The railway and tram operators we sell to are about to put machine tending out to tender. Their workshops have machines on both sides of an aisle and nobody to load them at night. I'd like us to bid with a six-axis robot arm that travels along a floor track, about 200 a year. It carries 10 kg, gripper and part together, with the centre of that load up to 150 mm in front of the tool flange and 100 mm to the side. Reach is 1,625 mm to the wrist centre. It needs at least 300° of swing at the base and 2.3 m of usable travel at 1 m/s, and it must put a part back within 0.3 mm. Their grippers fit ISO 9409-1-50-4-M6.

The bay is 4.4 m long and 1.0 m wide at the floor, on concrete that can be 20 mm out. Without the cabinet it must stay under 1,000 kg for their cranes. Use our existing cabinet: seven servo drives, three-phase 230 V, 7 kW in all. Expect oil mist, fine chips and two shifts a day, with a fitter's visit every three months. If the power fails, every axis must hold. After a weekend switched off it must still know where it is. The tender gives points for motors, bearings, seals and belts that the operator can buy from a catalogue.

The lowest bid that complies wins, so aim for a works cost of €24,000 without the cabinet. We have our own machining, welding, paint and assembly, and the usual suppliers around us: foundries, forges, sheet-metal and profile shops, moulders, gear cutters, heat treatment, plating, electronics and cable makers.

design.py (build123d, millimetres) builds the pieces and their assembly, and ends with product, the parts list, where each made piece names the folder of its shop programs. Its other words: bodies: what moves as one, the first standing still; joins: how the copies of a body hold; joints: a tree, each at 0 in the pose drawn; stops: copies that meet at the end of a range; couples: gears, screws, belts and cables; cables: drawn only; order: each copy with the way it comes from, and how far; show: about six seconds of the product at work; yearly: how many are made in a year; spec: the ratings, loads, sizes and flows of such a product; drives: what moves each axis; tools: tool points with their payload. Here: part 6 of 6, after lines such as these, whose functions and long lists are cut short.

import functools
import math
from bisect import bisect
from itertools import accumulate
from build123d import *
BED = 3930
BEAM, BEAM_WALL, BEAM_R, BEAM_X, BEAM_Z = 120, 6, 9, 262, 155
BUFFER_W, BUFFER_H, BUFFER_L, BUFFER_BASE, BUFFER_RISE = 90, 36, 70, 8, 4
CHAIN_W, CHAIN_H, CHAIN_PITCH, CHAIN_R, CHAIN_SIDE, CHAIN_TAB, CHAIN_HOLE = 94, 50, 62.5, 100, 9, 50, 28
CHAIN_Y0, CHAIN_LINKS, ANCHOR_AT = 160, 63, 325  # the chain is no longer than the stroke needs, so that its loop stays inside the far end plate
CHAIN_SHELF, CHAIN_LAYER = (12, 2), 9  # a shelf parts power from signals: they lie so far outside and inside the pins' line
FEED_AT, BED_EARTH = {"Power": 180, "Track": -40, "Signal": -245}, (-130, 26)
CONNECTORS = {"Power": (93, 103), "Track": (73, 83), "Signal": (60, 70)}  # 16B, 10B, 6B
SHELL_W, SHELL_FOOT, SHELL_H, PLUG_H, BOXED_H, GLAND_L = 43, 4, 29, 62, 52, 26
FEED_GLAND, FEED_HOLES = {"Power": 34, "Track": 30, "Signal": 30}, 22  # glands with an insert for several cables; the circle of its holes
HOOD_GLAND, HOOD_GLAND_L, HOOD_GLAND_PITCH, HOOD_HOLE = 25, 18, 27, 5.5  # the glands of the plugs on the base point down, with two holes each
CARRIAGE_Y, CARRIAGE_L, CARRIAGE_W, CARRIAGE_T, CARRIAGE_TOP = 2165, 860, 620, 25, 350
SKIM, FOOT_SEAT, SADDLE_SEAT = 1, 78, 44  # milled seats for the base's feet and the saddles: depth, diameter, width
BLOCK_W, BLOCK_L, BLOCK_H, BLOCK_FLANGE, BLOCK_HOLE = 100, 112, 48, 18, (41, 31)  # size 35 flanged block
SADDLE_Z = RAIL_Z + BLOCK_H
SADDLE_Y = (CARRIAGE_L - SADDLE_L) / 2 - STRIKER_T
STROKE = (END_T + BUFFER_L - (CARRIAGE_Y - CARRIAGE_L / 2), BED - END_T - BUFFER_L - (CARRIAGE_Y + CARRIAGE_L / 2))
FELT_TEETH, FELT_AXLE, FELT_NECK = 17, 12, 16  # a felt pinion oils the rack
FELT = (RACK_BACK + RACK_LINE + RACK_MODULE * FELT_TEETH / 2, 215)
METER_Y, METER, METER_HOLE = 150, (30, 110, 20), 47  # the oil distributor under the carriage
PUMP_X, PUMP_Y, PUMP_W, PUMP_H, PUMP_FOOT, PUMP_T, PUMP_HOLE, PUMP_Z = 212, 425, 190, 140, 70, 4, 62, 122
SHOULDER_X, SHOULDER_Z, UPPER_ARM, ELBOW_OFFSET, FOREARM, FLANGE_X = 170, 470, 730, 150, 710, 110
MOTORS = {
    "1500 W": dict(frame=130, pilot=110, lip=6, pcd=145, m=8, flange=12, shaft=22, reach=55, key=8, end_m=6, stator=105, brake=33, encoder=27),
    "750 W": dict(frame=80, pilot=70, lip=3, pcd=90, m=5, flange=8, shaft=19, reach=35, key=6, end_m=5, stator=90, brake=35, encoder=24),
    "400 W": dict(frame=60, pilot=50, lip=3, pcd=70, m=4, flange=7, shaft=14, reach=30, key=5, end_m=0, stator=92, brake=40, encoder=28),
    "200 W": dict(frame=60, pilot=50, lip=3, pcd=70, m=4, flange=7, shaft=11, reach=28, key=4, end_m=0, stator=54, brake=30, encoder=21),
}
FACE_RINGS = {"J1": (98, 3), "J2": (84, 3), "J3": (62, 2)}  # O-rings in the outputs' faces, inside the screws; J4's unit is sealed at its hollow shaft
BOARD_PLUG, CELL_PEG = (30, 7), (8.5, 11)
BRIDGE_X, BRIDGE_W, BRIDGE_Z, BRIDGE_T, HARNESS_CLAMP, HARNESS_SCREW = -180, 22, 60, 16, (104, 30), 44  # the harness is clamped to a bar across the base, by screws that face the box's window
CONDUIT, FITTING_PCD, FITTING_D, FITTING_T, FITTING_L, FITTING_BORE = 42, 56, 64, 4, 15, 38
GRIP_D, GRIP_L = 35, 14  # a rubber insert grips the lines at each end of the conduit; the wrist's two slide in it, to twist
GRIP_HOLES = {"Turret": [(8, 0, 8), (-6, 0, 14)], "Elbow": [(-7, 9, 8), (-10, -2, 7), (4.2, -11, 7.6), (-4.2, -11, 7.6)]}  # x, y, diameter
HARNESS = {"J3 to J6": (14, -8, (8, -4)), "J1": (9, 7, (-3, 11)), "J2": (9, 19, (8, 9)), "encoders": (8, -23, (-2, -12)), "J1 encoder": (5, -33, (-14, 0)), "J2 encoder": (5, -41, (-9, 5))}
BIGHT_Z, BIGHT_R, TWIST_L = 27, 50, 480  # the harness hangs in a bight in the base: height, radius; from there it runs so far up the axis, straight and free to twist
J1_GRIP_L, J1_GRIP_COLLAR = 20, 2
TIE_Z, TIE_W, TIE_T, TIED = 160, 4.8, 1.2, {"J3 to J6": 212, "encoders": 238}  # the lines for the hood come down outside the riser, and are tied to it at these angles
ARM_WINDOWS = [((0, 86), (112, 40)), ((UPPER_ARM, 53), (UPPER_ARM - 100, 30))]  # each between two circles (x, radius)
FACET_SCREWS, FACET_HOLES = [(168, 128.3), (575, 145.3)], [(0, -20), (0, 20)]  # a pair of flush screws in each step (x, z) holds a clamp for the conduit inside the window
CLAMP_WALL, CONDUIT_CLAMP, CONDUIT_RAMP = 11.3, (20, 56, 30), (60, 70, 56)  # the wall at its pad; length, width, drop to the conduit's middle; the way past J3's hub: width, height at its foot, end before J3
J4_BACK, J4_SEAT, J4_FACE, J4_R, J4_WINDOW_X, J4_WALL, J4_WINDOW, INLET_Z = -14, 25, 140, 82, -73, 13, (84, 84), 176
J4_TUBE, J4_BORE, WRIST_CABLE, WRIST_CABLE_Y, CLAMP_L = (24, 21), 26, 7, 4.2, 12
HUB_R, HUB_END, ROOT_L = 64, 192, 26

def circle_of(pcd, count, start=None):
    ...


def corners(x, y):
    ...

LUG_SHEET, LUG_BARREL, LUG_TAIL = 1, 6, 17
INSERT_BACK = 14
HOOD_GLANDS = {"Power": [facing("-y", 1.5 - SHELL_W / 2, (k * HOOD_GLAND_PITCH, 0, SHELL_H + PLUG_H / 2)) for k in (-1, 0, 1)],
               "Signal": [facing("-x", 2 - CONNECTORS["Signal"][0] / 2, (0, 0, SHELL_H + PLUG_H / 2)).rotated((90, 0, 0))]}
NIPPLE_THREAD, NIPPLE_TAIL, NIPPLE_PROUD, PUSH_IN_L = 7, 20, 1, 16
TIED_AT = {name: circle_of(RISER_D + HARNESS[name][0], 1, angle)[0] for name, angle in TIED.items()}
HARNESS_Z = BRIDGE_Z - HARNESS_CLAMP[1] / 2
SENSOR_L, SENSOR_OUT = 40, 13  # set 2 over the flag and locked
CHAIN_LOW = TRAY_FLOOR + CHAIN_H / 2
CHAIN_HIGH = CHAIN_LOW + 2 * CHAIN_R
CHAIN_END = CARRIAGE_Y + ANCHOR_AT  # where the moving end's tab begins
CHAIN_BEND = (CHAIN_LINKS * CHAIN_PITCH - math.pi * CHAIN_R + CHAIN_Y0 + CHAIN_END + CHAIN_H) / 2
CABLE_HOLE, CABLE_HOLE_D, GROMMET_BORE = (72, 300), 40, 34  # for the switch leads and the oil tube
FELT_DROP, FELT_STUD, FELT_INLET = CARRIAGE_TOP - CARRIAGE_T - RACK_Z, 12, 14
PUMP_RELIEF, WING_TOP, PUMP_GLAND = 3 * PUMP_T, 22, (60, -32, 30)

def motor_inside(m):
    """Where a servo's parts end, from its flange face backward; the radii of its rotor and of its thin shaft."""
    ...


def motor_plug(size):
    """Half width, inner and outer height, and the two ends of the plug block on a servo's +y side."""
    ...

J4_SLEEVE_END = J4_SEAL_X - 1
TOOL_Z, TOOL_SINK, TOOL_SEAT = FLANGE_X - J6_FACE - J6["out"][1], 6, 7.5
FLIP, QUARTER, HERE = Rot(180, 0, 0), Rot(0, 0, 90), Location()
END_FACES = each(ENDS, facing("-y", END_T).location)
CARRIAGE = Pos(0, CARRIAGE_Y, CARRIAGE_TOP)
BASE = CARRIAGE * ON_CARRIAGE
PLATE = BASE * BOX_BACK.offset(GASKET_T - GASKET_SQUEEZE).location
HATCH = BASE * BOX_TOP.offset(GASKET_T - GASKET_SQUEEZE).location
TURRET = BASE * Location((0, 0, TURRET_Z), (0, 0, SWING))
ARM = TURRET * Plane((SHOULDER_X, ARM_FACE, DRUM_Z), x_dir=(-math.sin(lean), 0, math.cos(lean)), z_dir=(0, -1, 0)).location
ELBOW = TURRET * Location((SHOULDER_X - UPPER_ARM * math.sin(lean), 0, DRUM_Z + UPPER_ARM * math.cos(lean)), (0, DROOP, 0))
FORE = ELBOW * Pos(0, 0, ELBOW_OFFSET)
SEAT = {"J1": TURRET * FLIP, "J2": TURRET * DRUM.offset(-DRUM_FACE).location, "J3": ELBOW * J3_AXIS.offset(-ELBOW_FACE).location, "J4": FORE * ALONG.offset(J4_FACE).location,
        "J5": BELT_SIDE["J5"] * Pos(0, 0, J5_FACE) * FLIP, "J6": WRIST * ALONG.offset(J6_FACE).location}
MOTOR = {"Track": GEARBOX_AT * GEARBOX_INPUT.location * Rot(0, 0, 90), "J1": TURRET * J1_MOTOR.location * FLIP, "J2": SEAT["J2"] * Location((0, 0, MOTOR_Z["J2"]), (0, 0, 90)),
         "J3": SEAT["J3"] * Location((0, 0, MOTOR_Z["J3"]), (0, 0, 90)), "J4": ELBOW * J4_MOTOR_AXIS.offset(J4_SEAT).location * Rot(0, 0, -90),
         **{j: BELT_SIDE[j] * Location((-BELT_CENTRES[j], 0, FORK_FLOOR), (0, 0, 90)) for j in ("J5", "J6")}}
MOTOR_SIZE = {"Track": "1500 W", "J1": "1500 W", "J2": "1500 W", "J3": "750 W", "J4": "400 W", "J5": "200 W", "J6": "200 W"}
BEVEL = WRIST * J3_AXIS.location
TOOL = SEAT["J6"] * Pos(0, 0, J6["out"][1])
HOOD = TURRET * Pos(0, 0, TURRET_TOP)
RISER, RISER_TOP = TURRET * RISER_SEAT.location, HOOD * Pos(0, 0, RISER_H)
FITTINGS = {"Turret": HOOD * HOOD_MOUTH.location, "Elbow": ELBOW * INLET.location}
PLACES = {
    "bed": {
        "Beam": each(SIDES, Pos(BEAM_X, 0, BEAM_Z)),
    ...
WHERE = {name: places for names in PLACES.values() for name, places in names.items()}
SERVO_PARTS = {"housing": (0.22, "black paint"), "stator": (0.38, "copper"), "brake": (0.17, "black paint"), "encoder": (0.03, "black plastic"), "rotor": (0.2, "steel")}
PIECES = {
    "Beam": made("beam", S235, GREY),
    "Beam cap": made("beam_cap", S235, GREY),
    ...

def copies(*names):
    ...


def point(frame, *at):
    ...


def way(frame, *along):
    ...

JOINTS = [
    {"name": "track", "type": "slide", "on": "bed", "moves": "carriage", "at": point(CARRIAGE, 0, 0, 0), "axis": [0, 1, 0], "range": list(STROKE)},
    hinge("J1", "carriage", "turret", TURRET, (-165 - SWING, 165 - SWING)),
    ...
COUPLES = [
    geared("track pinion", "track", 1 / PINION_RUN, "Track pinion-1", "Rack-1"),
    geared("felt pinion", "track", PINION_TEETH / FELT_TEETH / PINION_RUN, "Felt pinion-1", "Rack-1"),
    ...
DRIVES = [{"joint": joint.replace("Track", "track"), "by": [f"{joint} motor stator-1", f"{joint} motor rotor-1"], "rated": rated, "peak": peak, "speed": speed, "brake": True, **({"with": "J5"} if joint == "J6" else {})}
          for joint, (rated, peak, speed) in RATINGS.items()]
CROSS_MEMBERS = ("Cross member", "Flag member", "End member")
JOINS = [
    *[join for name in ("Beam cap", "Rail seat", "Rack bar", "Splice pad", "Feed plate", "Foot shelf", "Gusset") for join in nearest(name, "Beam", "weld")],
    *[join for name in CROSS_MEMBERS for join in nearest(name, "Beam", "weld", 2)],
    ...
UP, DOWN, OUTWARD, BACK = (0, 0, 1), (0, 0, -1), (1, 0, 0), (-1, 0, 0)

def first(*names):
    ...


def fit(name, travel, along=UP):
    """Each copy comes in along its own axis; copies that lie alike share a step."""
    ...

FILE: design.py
def put(what, frame, along, travel):
    return [{"put": what, "from": way(frame, *along), "travel": travel}]


def aside(name, *steps):
    return [{"group": name, "steps": [step for some in steps for step in some]}]


def group(name, frame, along, travel, *steps):
    return aside(name, *steps) + put([f"@{name}"], frame, along, travel)


def motor(joint):
    return [f"{joint} motor {part}" for part in SERVO_PARTS]


def reducer(joint):
    return [f"{joint} {part}" for part in ("reducer case", "main bearing", "reducer output", "reducer input")]


def slipped_on(name, nearest_word):
    # an O-ring is stretched into its groove and a slack belt is slid over its pulleys
    return [{"put": copies(name), "in_place": nearest_word}]


def sealed_reducer(joint, travel, *more):
    face_ring = fit(f"{joint} face ring", 20) if joint in FACE_RINGS else []
    return group(f"{joint} reducer", SEAT[joint], UP, travel, first(*reducer(joint)), slipped_on(f"{joint} O-ring", "opened"), face_ring, *more) + fit(f"{joint} case screw", 120)


def geared_motor(joint, travel):
    return group(f"{joint} motor", MOTOR[joint], DOWN, travel, first(*motor(joint)), fit(f"{joint} pinion", 60), fit(f"{joint} pinion screw", 40)) + fit(f"{joint} motor screw", 180)


def direct_motor(joint):
    return put(copies(*motor(joint)), MOTOR[joint], DOWN, 220) + fit(f"{joint} motor screw", 180) + fit(f"{joint} input screw", 80)


def belt_drive(joint):
    return (group(f"{joint} motor", MOTOR[joint], UP, 140, first(*motor(joint)), fit(f"{joint} motor plate", 40), fit(f"{joint} motor screw", 110), fit(f"{joint} motor pulley", 40), fit(f"{joint} motor pulley screw", 40))
            + fit(f"{joint} plate washer", 40) + fit(f"{joint} plate screw", 50) + slipped_on(f"{joint} belt", "wound"))


def drawn_in(k):
    """A clamp is shut on the conduit at its mark, and goes in with it at the lower window."""
    x, z = FACET_SCREWS[k - 1]
    return [{"put": [f"Conduit clamp-{k}"], "path": [way(ARM, 0, 0, CLAMP_WALL + 110 - z), way(ARM, ARM_WINDOWS[0][1][0] + 6 - x, 0, 0), way(ARM, 0, 0, 110)]}]


def bearing(name, k=1):
    return [f"{name} bearing inner-{k}", f"{name} bearing outer-{k}"]


ORDER = [step for some in (
    first("Floor plate"), fit("Foot stud", 120), fit("Lock nut", 120), fit("Levelling nut", 120),
    group("bed frame", HERE, UP, 150, [{"put": ["Beam-1"]}], put(copies(*CROSS_MEMBERS), HERE, BACK, 100), put(["Beam-2"], HERE, BACK, 100), fit("Beam cap", 60), fit("Rail seat", 60), fit("Rack bar", 100),
          fit("Splice pad", 60), fit("Feed plate", 60), fit("Foot shelf", 60, DOWN), fit("Gusset", 100, OUTWARD), fit("Jack bolt", 150)),
    fit("Foot nut", 150),
    fit("Rail", 60), fit("Rail screw", 60), fit("Rack", 60), fit("Rack screw", 60),
    *[fit(f"{kind} feed socket", 100) for kind in FEED_AT], fit("Feed screw", 100), fit("Bed earth lug", 100), fit("Bed earth screw", 100),
    fit("Tray", 150), fit("Tray screw", 150), fit("Switch flag", 150), fit("Flag screw", 150),
    fit("Inner strip", 120), fit("Strip screw", 120),
    group("runners", HERE, (0, -1, 0), 2700, first("Saddle"), fit("Guide block", 60, DOWN), fit("Block screw", 80), fit("Striker", 30), fit("Striker screw", 40)),
    aside("carriage", first("Carriage plate"), group("switches", HERE, DOWN, 100, first("Switch bracket"), fit("Limit switch", 60, DOWN), fit("Switch nut", 30)), fit("Switch screw", 100),
          fit("Pinion guard", 40), fit("Guard screw", 120), fit("Oil distributor", 40, DOWN), fit("Distributor screw", 50), fit("Base dowel", 40), fit("Base diamond pin", 40), fit("Grommet", 40), fit("Carriage earth lug", 30), fit("Carriage earth screw", 30)),
    [{"put": ["@carriage"], "path": [[0, 0, 2 * SKIM], [4, 0, 0], [0, 0, 160]]}], fit("Saddle screw", 60), fit("Saddle cap", 30), put(copies("Felt pinion axle", "Felt pinion"), HERE, DOWN, 160),
    aside("track drive", first("Drive plate"), put(copies("Gearbox case", "Gearbox output", "Gearbox input"), HERE, UP, 140), fit("Gearbox screw", 150), fit("Track pinion", 50, DOWN), fit("Retainer", 30, DOWN), fit("Retainer screw", 40),
          put(copies(*motor("Track")), MOTOR["Track"], DOWN, 80), fit("Track motor screw", 200)),
    [{"put": ["@track drive"], "path": [[25, 0, 0], [0, 0, 160]]}],
    fit("Push block", 60), fit("Push block screw", 160), group("push screw", HERE, OUTWARD, 50, first("Push screw"), fit("Push nut", 50, DOWN)), fit("Drive washer", 160), fit("Drive screw", 160),
    fit("Chain spacer", 60), [{"put": copies("Chain lying run", "Chain loop"), "path": [[0, 0, 8], [0, BED, 0]]}], fit("Chain screw", 150), fit("Anchor screw", 150),
    fit("Pump bracket", 160), fit("Pump bracket screw", 160), put(copies("Pump deck", "Pump tank", "Pump head"), HERE, (0, -1, 0), 120), fit("Pump screw", 120), fit("Pump nut", 30),
    fit("Side cover", 100, OUTWARD), fit("Cover screw", 30),
    *[group(f"end plate {k}", face, UP, 2 * BUFFER_L, [{"put": [f"End plate-{k}"]}], put(copies("Buffer")[2 * k - 2:2 * k], face, DOWN, 60), put(copies("Buffer screw")[4 * k - 4:4 * k], face, DOWN, 60)) for k, face in enumerate(END_FACES, 1)],
    fit("End bolt", 60),
    group("pedestal", HERE, UP, 400, first("Base"), fit("J1 dowel", 100),
          group("turret", HERE, UP, 150, first("Turret"), fit("J1 lip seal", 80), group("J1 stop", HERE, DOWN, 70, first("J1 stop pin"), fit("J1 stop sleeve", 40)), fit("J1 stop screw", 40),
                sealed_reducer("J1", 120, fit("J1 gear", 40), fit("J1 gear screw", 40))),
          fit("J1 output screw", 200), group("J1 tube", HERE, DOWN, 320, first("J1 cable tube"), slipped_on("J1 tube ring", "opened")), fit("J1 tube screw", 180), fit("Deck fitting", 180), fit("J1 nipple", 40),
          [{"put": ["Harness clamp-1"], "path": [way(BASE, -40, 0, 0), [0, 0, 30], way(BASE, -110, 0, 0)]}], fit("Harness clamp screw", 160), fit("J1 grease plug", 320),
          group("riser", HERE, UP, 320, first("J1 riser"), fit("J1 riser foot", 30, DOWN)), fit("J1 riser screw", 320), fit("J1 cable grip", 40), fit("Plate gasket", 30),
          group("connector plate", PLATE, UP, 60, first("Connector plate"), fit("Power socket", 40), fit("Signal socket", 40), fit("Socket screw", 130)), fit("Connector plate screw", 140),
          fit("Hatch gasket", 30), group("hatch", HATCH, UP, 60, first("Battery hatch"), fit("Standoff", 30, DOWN), fit("Battery board", 30), fit("Board screw", 30)), fit("Hatch screw", 40),
          fit("Base eyebolt", 60), fit("Skirt seal", 30, DOWN)),
    fit("Base washer", 60), fit("Base bolt", 80),
    fit("J2 nipple", 40), geared_motor("J1", 320), group("hood", HERE, UP, 320, first("Cable hood"), fit("Turret conduit fitting", 30), fit("Turret fitting screw", 40), fit("Turret cable grip", 30)), fit("Hood screw", 320),
    [{"put": copies("J1 riser tie"), "in_place": "tied"}],
    sealed_reducer("J2", 160), direct_motor("J2"), fit("Turret eyebolt", 40),
    group("upper arm", ARM, UP, 160, first("Upper arm"), fit("J2 dowel", 80), fit("J3 dowel", 100)), fit("J2 output washer", 140), fit("J2 output screw", 140), fit("J2 web plug", 140), drawn_in(2), drawn_in(1), fit("Conduit clamp screw", 40),
    group("elbow", SEAT["J3"], DOWN, 160, first("Elbow"), sealed_reducer("J3", 80), direct_motor("J3"), fit("Elbow gasket", 30), fit("Elbow cover", 60), fit("Elbow cover screw", 60),
          fit("J4 lip seal", 130), sealed_reducer("J4", 130, fit("J4 outlet ring", 20), fit("J4 gear", 60, DOWN), fit("J4 gear screw", 40), put(bearing("J4"), SEAT["J4"], DOWN, 30)), geared_motor("J4", 180), fit("J4 motor seal", 90),
          fit("J3 nipple", 30), fit("J4 nipple", 30), fit("Elbow boss screw", 30), fit("Elbow conduit fitting", 90), fit("Elbow fitting screw", 90), fit("Elbow cable grip", 90),
          group("hub", SEAT["J4"], UP, 200, first("Forearm hub"), fit("J4 dowel", 50), fit("Forearm dowel", 30), fit("J4 cable tube", 200), fit("Cable clamp", 50), fit("J4 grease plug", 30)), fit("J4 output screw", 50)),
    fit("J3 output washer", 100), fit("J3 output screw", 100), fit("J3 web plug", 100),
    group("forearm", SEAT["J4"], UP, 60, first("Forearm"),
          group("wrist", FORE, OUTWARD, 130, first("Wrist"), fit("J5 dowel", 30), fit("Wrist nipple", 30), fit("Wrist grease plug", 30)),
          group("J5 reducer", SEAT["J5"], DOWN, 70, first(*reducer("J5")), fit("J5 input pulley", 30), fit("J5 input pulley screw", 30)), fit("J5 case screw", 50),
          fit("J5 clamp ring", 120), fit("J5 output screw", 120),
          group("cartridge", BEVEL, UP, 90, first("Bevel cartridge"), fit("Bevel lip seal", 30), put(bearing("Wrist"), BEVEL, DOWN, 30),
                group("bevel shaft", BEVEL, DOWN, 80, first("Bevel shaft"), put(bearing("Bevel", 1), BEVEL, UP, 60)), put(bearing("Bevel", 2), BEVEL, UP, 30),
                fit("Bevel key", 40), fit("Driving mitre gear", 30, DOWN), fit("Driving mitre screw", 40), fit("Bevel pulley", 30), fit("Bevel pulley screw", 40)), fit("Cartridge screw", 40),
          group("J6 reducer", SEAT["J6"], UP, 80, first(*reducer("J6")), fit("Driven mitre gear", 30, DOWN), fit("Driven mitre screw", 40)),
          fit("Nose cap", 50), fit("J6 case screw", 50), group("tool flange", TOOL, UP, 30, first("Tool flange"), fit("J6 dowel", 20)), fit("J6 output screw", 40),
          belt_drive("J5"), belt_drive("J6"), fit("Gasket", 30), fit("Belt cover", 30), fit("Belt cover screw", 40)),
    fit("Forearm washer", 90), fit("Forearm screw", 120),
) for step in some]


# ---------------------------------------------------------------- cables
def via(body, frame, *stations):
    """Stations (x, y, z, direction) of a cable, in a frame of that body."""
    return [[body, point(frame, *at), way(frame, *Vector(along).normalized())] for *at, along in stations]


def cable(d, *runs, finish="black rubber"):
    return {"d": d, "finish": finish, "through": [station for run in runs for station in run]}


FORWARD, REARWARD = (0, 1, 0), (0, -1, 0)


def at_lug(name, body, along):
    return via(body, WHERE[f"{name} earth lug"][0], (0, LUG_TAIL, LUG_BARREL / 2, along))


def at_feed(kind, y=0, z=0):
    """Out of that place in a feed socket's gland."""
    return via("bed", WHERE[f"{kind} feed socket"][0], (CONNECTORS[kind][0] / 2 + GLAND_L, y, BOXED_H / 2 + z, OUTWARD))


TURN_X = 82  # the cables run along the near beam, and turn about this line into the chain


POWER, SIGNAL = CHAIN_LAYER, -CHAIN_LAYER


def through_chain(start, x, layer):
    """From the feed plate into the chain at x, and round its loop to its moving end; both of the chain's end brackets tie it down."""
    lane, risen, low, high = 2 * TURN_X - x, start[0][1][1] - 115, CHAIN_LOW - layer, CHAIN_HIGH + layer
    return (start + via("bed", HERE, (lane, risen, low, REARWARD), (lane, CHAIN_Y0, low, REARWARD), (TURN_X, CHAIN_Y0 + x - TURN_X, low, BACK), (x, CHAIN_Y0, low, FORWARD))
            + via("carriage", HERE, (x, CHAIN_BEND, low, FORWARD), (x, CHAIN_BEND + CHAIN_R + layer - 2, CHAIN_LOW + CHAIN_R, UP), (x, CHAIN_BEND, high, REARWARD), (x, CHAIN_END, high, REARWARD)))


def into_plug(joint, body, side=(0, -1, 0)):
    """The end of a cable on a servo's plug block: on its top, or from the tail or a side."""
    w, y0, y1, z0, z1 = motor_plug(MOTOR_SIZE[joint])
    middle = Vector(0, (y0 + y1 + 1) / 2, (z0 + z1) / 2)
    return via(body, MOTOR[joint], (*(middle - Vector(side[0] * w, side[1] * (y1 - middle.Y), side[2] * (z1 - z0) / 2)), side))


def into_encoder(joint, side, body="turret"):
    m = MOTORS[MOTOR_SIZE[joint]]
    _, brake, tail, _, _ = motor_inside(m)
    return via(body, MOTOR[joint], (*(Vector(side) * -0.39 * m["frame"] + Vector(0, 0, (brake + tail) / 2)), side))


def at_hood(kind, k):
    """Into that hole of the glands on a plug's hood."""
    return via("carriage", WHERE[f"{kind} socket"][0] * HOOD_GLANDS[kind][k // 2].location, (HOOD_HOLE * (2 * (k % 2) - 1), 0, HOOD_GLAND_L, DOWN))


def to_arm(k, d, x):
    """One motor's cable, with its brake's pair; it dips a little over the chain's end bracket, and rises to the plug."""
    shift = at_hood("Power", k)[0][1][0] - x
    return cable(d, through_chain(at_feed("Power", *circle_of(FEED_HOLES, 6, 0)[k]), x, POWER), via("carriage", CARRIAGE, (x + 0.4 * shift, 292, 60, (shift, -50, 0))), at_hood("Power", k))


def at_insert(kind, x=0):
    return via("carriage", WHERE[f"{kind} socket"][0], (x, 0, -INSERT_BACK, DOWN))


def at_board(side, along, y=0):
    return via("carriage", HATCH, (side * BOARD_PLUG[0], BOARD_PLUG[1] + y, -16, along))


# Service loops in the base's box: the connector plate and the battery hatch each come away by 100 or more, with their leads plugged
def power_loop(along, x):
    """From that place on the power socket's insert, half a turn in the box's side."""
    return at_insert("Power", along) + via("carriage", BASE, (x, 48, 130, FORWARD), (x, 97, 85, DOWN), (x, 52, 40, REARWARD))


def encoder_loop(across, out):
    """From that place on the battery board's plug, down the box's other side; out: how much wider than the first it lies."""
    return at_board(1, DOWN, across) + via("carriage", BASE, (-276, -66 - out, 96, (-0.6, -0.4, -1)), (-290, -70 - out, 52, DOWN), (-270, -42 - out, 22, (0.8, 1, 0)))


def through_j1(name, start, *onward):
    """Clamped in the base, it lies free round the bight, and through tube and riser up to the grip that turns with the turret. It is untwisted in the middle of J1's range."""
    d, y, (tx, ty) = HARNESS[name]
    return cable(d, start, via("carriage", BASE, (BRIDGE_X - 1.5 * BRIDGE_W, y, HARNESS_Z, OUTWARD), (BRIDGE_X - BRIDGE_W / 2, y, HARNESS_Z, OUTWARD), (-BIGHT_R, (y + ty) / 2, BIGHT_Z - tx, OUTWARD), (tx, ty, BIGHT_Z + BIGHT_R, UP)),
                 via("turret", RISER_TOP, (tx, ty, -J1_GRIP_L, UP), (tx, ty, J1_GRIP_COLLAR, UP)), *onward)


def tied(name):
    return via("turret", HOOD, *[(*TIED_AT[name], TIE_Z + side * TIE_W, DOWN) for side in (1, -1)])


def gripped(end, k):
    """Through that hole of a conduit's insert: outward at the turret, inward at the elbow."""
    x, y, _ = GRIP_HOLES[end][k]
    return via(end.lower(), FITTINGS[end], *([(x, y, 0, UP), (x, y, GRIP_L, UP)] if end == "Turret" else [(x, y, GRIP_L, DOWN), (x, y, 0, DOWN)]))


COIL_X, COIL_R, COIL_STEP = 300, 32, 25


def to_wrist(joint, side, plug_side, *inside):
    """One turn in the forearm is the spare length that lets the motor be lifted out and plugged in the open."""
    y = side * WRIST_CABLE_Y
    coil = [(COIL_X + k * COIL_STEP, side * COIL_R * c, side * COIL_R * s, (1, -2 * side * s, 2 * side * c)) for k, (c, s) in enumerate([(1, 0), (0, 1), (-1, 0), (0, -1), (1, 0)])]
    return cable(WRIST_CABLE, gripped("Elbow", 2 + (side > 0)), via("forearm", FORE, (J4_SLEEVE_END + 14, y, 0, OUTWARD), (HUB_END + 20, y, 0, OUTWARD), *coil, *inside), into_plug(joint, "forearm", plug_side))


CLAMPED = [(x + side * CONDUIT_CLAMP[0] / 2, 0, z - CLAMP_WALL - CONDUIT_CLAMP[2], OUTWARD) for x, z in FACET_SCREWS for side in (-1, 1)]  # each joint keeps its own loop's slack
UNDER_PLATE = -CARRIAGE_T - 10


def through_grommet(x, y):
    return via("carriage", CARRIAGE * Pos(*CABLE_HOLE), (x, y, 6, DOWN), (x, y, -CARRIAGE_T, DOWN))


def switch_lead(k):
    x, y, _ = WHERE["Limit switch"][k].position - CARRIAGE.position
    along = [(CABLE_HOLE[0] - 12, CABLE_HOLE[1] - 30, UNDER_PLATE - 6, REARWARD), (x, y + 26, UNDER_PLATE - 6, REARWARD)] * (y < 0)
    return cable(4, through_chain(at_feed("Signal", 9 - 18 * k, -5), 24 + 6 * k, SIGNAL), via("carriage", CARRIAGE, (52, 292 + 6 * k, 44, OUTWARD)), through_grommet(0, 6 * k - 10), via("carriage", CARRIAGE, *along),
                 via("carriage", WHERE["Limit switch"][k], (0, 0, SENSOR_L, DOWN)))


def oil_line(d, *stations):
    return cable(d, via("carriage", CARRIAGE, *stations), finish="#e8e2cf plastic")


OIL_Z = -CARRIAGE_T - METER[2] / 2

def to_block(x, y):
    """From the distributor's side, down beside the saddle and into the nipple on a guide block's inner end."""
    along = [(x * 176, 60, OIL_Z, REARWARD), (x * 176, -140, OIL_Z, REARWARD)] if y < 0 else [(x * 150, METER_Y + 8, OIL_Z, (x, 0, 0))]
    down = (x * (BEAM_X - 32), y * (SADDLE_Y - 100), UNDER_PLATE - 30, (x * 0.3, y, -1))
    return oil_line(4, (x * METER[0] / 2, METER_Y + 16 * y - 8, OIL_Z, (x, 0, 0)), *along, down, (x * (BEAM_X - 26), y * (SADDLE_Y - BLOCK_L / 2), SADDLE_Z - CARRIAGE_TOP - 9, (0, y, 0)))


# Electrics. The seven servo drives, the safety board and the supplies stand in the controller's cabinet; its cables end at the three feed sockets.
#   Motor rail, 3 x 230 V from the drives through two contactors, 7 kVA. Peak currents: track, J1 and J2 25 A, J3 13 A, J4 8 A, J5 and J6 5 A; each core bears its motor's peak.
#     The power sockets' 40 poles of 16 A: J1 and J2 two for each phase (12), J3 to J6 one (12), six brakes (12). The track's 18: phases 6, brake 2, encoder 6.
#   Brake rail, 24 V 5 A from the safety board: one pair in each motor's cable; the brakes close without power.
#   Encoder rail, 5 V 1 A from the drives, with one data pair for each axis. The arm's six pass the battery board, whose 3.6 V cell keeps their counts at 3.3 V;
#     the track's encoder has a 3.6 V cell of its own in its cable, at its drive. After a lost count, the zero holes set each axis again.
#   Auxiliary rail, 24 V 2 A: the oil pump on an output, its level switch and the two limit switches on inputs. With the arm's encoders they take 22 of the signal socket's 24 poles.
#   The stop button on the cabinet opens both contactors and the brake rail, on two channels; so does either limit switch.
#   An earth core in each power cable ends on its socket's shell and its motor's housing; a wire of 6 mm2 joins the bed's and the carriage's earth screws.
#   The cabinet's breakers and the drives' current limits protect the rails; the cell has a fuse, a diode and a resistor on its board.
#   Each motor has a chain cable of its own, rated for bends of 7.5 diameters: 4 x 1.5 mm2 for track, J1 and J2, 4 x 0.75 for J3, 4 x 0.5 for the wrist, each with its brake's pair.
#     The thickest of them, 9, bends at R109 in the chain (12 diameters), and the thickest signal cable, 8, at R91 (11 diameters).
CABLES = [
    *[to_arm(k, d, x) for k, (d, x) in enumerate(((9, 24), (9, 13.5), (8, 3.5), (7, -5.5), (7, -14), (7, -22.5)))],  # J1 to J6
    *[cable(8, through_chain(at_feed("Signal", 5 * side, 6), 5 * side - 11, SIGNAL), via("carriage", CARRIAGE, (32, 264 + 5 * side, 44, OUTWARD)), at_hood("Signal", k)) for k, side in enumerate((1, -1))],  # three encoders each
    cable(9, through_chain(at_feed("Track", -6), -32, POWER), via("carriage", CARRIAGE, (-66, 262, 54, (-1, -0.8, -0.2)), (-140, 228, 50, (-1, -0.3, 0)), (-280, 186, 72, (-1, -0.2, 0.3))), into_plug("Track", "carriage")),  # track motor and brake
    cable(6, through_chain(at_feed("Track", 6), -32, SIGNAL), via("carriage", CARRIAGE, (-66, 256, 42, (-1, -0.8, -0.2)), (-140, 222, 36, (-1, -0.3, 0)), (-350, 190, 56, (-1, 0.2, 0.3))), into_encoder("Track", REARWARD, "carriage")),
    cable(4, through_chain(at_lug("Bed", "bed", FORWARD), -24, SIGNAL), via("carriage", CARRIAGE, (-26, 250, 38, (-0.1, -1, -0.6))), at_lug("Carriage", "carriage", REARWARD), finish="#8fae2c plastic"),  # earth
    switch_lead(0),
    switch_lead(1),
    cable(6, through_chain(at_feed("Signal", 0, -8), 16, SIGNAL), via("carriage", CARRIAGE, (62, 280, 54, OUTWARD), (102, 330, 40, (0, 1, -0.3)), (102, 410, 16, FORWARD), (140, 448, 16, OUTWARD), (290, 450, 22, OUTWARD), (334, 468, -76, DOWN), (334, 488, -96, FORWARD),
                                        (334, 508, -76, UP), (330, 530, 50, UP), (312, 450, 140, (-0.1, -1, 0.3))),
          via("carriage", WHERE["Pump deck"][0], (*PUMP_GLAND, BACK))),  # the pump's lead, with its spare length hanging
    oil_line(6, (PUMP_X - 78, 350, PUMP_Z, BACK), (CABLE_HOLE[0] + 6, CABLE_HOLE[1] + 6, 6, DOWN), (CABLE_HOLE[0] + 6, CABLE_HOLE[1] + 6, -CARRIAGE_T, DOWN), (36, 286, OIL_Z - 22, (-1, -0.7, 0)),
             (0, METER_Y + METER[1] / 2, OIL_Z, REARWARD)),  # from the pump to the distributor
    *[to_block(x, y) for x, y in corners(1, 1)],
    oil_line(4, (-METER[0] / 2, METER_Y + 32, OIL_Z, BACK), (FELT[0] + FELT_NECK / 2, FELT[1], -CARRIAGE_T - FELT_INLET, BACK)),  # to the felt pinion
    cable(6, via("carriage", WHERE["J1 nipple"][0], (0, 0, -NIPPLE_TAIL, DOWN)), via("carriage", BASE, (-190, -56, 100, OUTWARD), (-36, -42, 88, OUTWARD)),
          via("carriage", WHERE["Deck fitting"][0], (0, 0, PUSH_IN_L, DOWN)), finish="#e8e2cf plastic"),  # J1's grease
    cable(8, at_insert("Signal", -10), via("carriage", BASE, (-252, 60, 92, OUTWARD), (-218, 28, 80, REARWARD), (-242, -1, 102, (-0.6, 0, 1))), at_board(-1, UP)),  # to the battery board
    through_j1("encoders", encoder_loop(4, 0), via("turret", RISER_TOP, (-42, -18, 42, (-1, -0.15, 0)), (-82, -24, 2, DOWN)), tied("encoders"),
               via("turret", HOOD, (-16, -22, 96, (-0.1, -0.1, -1)), (-34, -72, 40, (-0.45, -1, -0.3))), gripped("Turret", 0)),  # of J3 to J6
    through_j1("J1 encoder", encoder_loop(-3, 10), via("turret", RISER_TOP, (-26, 28, 32, (-0.2, 1, 0)), (-12, 96, -30, (0.3, 0.6, -1)), (-6, 118, -100, DOWN)), into_encoder("J1", REARWARD)),
    through_j1("J2 encoder", encoder_loop(-8, 18), via("turret", RISER_TOP, (-6, 50, 54, (0.25, 1, 0)), (44, 126, -30, (0.5, 0.4, -1))), into_encoder("J2", REARWARD)),
    through_j1("J3 to J6", power_loop(-22, -271), via("turret", RISER_TOP, (-42, -7, 52, (-1, -0.06, 0)), (-92, -10, 2, DOWN)), tied("J3 to J6"),
               via("turret", HOOD, (-27, -17, 104, (-0.15, -0.1, -1)), (-52, -70, 42, (-0.5, -1, -0.35))), gripped("Turret", 1)),
    through_j1("J1", power_loop(-10, -259), via("turret", RISER_TOP, (6, 44, 38, (0.3, 1, 0)), (16, 78, 2, (0.05, 0, -1)), (26, 80, -164, DOWN)), into_plug("J1", "turret", OUTWARD)),
    through_j1("J2", power_loop(0, -249), via("turret", RISER_TOP, (30, 40, 38, (0.8, 1, 0)), (76, 80, -16, (0.4, 0.2, -1))), into_plug("J2", "turret", BACK)),
    cable(CONDUIT, via("turret", FITTINGS["Turret"], (0, 0, FITTING_T, UP)), via("turret", TURRET, (-80, -214, 52, (0.3, -0.3, -1)), (15, -232, -1, OUTWARD)),
          via("upper arm", ARM, (-124, 137, 163, (0.2, -1, -0.1)), (-61, 59, 147, (0.8, -0.6, -0.1)), (30, 12, 134, (1, -0.1, -0.2)), *CLAMPED, (690, 18, 150, (1, 0.5, 0.55))),
          via("elbow", ELBOW, (-184, -152, 100, (-0.4, 0.6, 0.8)), (-154, -30, INLET_Z + 14, (1, 0.5, 0))), via("elbow", FITTINGS["Elbow"], (0, 0, FITTING_T, DOWN))),
    cable(8, gripped("Elbow", 0), via("elbow", ELBOW, (12, 28, 166, (0, 0.7, -0.7)), (6, 46, 110, (-0.2, 0.1, -1)), (-34, 40, 50, (-0.5, -0.25, -1))), into_plug("J3", "elbow", BACK)),
    cable(7, gripped("Elbow", 1), via("elbow", ELBOW, (8, 22, 154, (0, 0.5, -1)), (0, 34, 118, (-0.3, 0.1, -1))), into_plug("J4", "elbow", DOWN)),
    to_wrist("J6", -1, UP, (462, 20, -6, (1, 0.5, 0))),
    to_wrist("J5", 1, OUTWARD, (450, 16, 30, (1, -0.1, 0.2)), (FOREARM - 178, 12, 38, OUTWARD)),
]

product = {
    "name": "Six-axis arm on a floor track",
    "yearly": 200,
    "pieces": PIECES,
    "bodies": {name: copies(*names) for name, names in PLACES.items()},
    "joins": JOINS,
    "joints": JOINTS,
    "stops": [{"joint": "track", "at": STROKE[0], "between": ["Striker-1", "Buffer-1"]}, {"joint": "track", "at": STROKE[1], "between": ["Striker-2", "Buffer-4"]}],
    "couples": COUPLES,
    "drives": DRIVES,
    "tools": [{"on": "Tool flange-1", "at": point(TOOL, 0, 0, TOOL_Z), "payload_kg": 10}],
    "cables": CABLES,
    "order": ORDER,
    "show": [
        {"move": {"track": -1400, "J1": -20, "J2": -60, "J3": 20, "J5": 20}, "seconds": 1.6},
        {"move": {"J2": -85, "J3": 28, "J5": 55, "J6": 90}, "seconds": 0.8},
        {"move": {"J2": -35, "J3": 30, "J5": 30}, "seconds": 0.7},
        {"move": {"track": 300, "J1": -150, "J4": 90, "J5": 60, "J6": -180}, "seconds": 2.0},
        {"move": {"track": 0, "J1": 0, "J2": 0, "J3": 0, "J4": 0, "J5": 0, "J6": 0}, "seconds": 1.3},
    ],
    "spec": {"grams": 890000, "volts": 230, "watts": 7000, "mates": [["Tool flange-1", "PCD 50"]], "loads": [{"on": "Tool flange-1", "newtons": 100, "way": [0, 0, -1], "at": point(TOOL, 0, 0, TOOL_Z)}]},
}
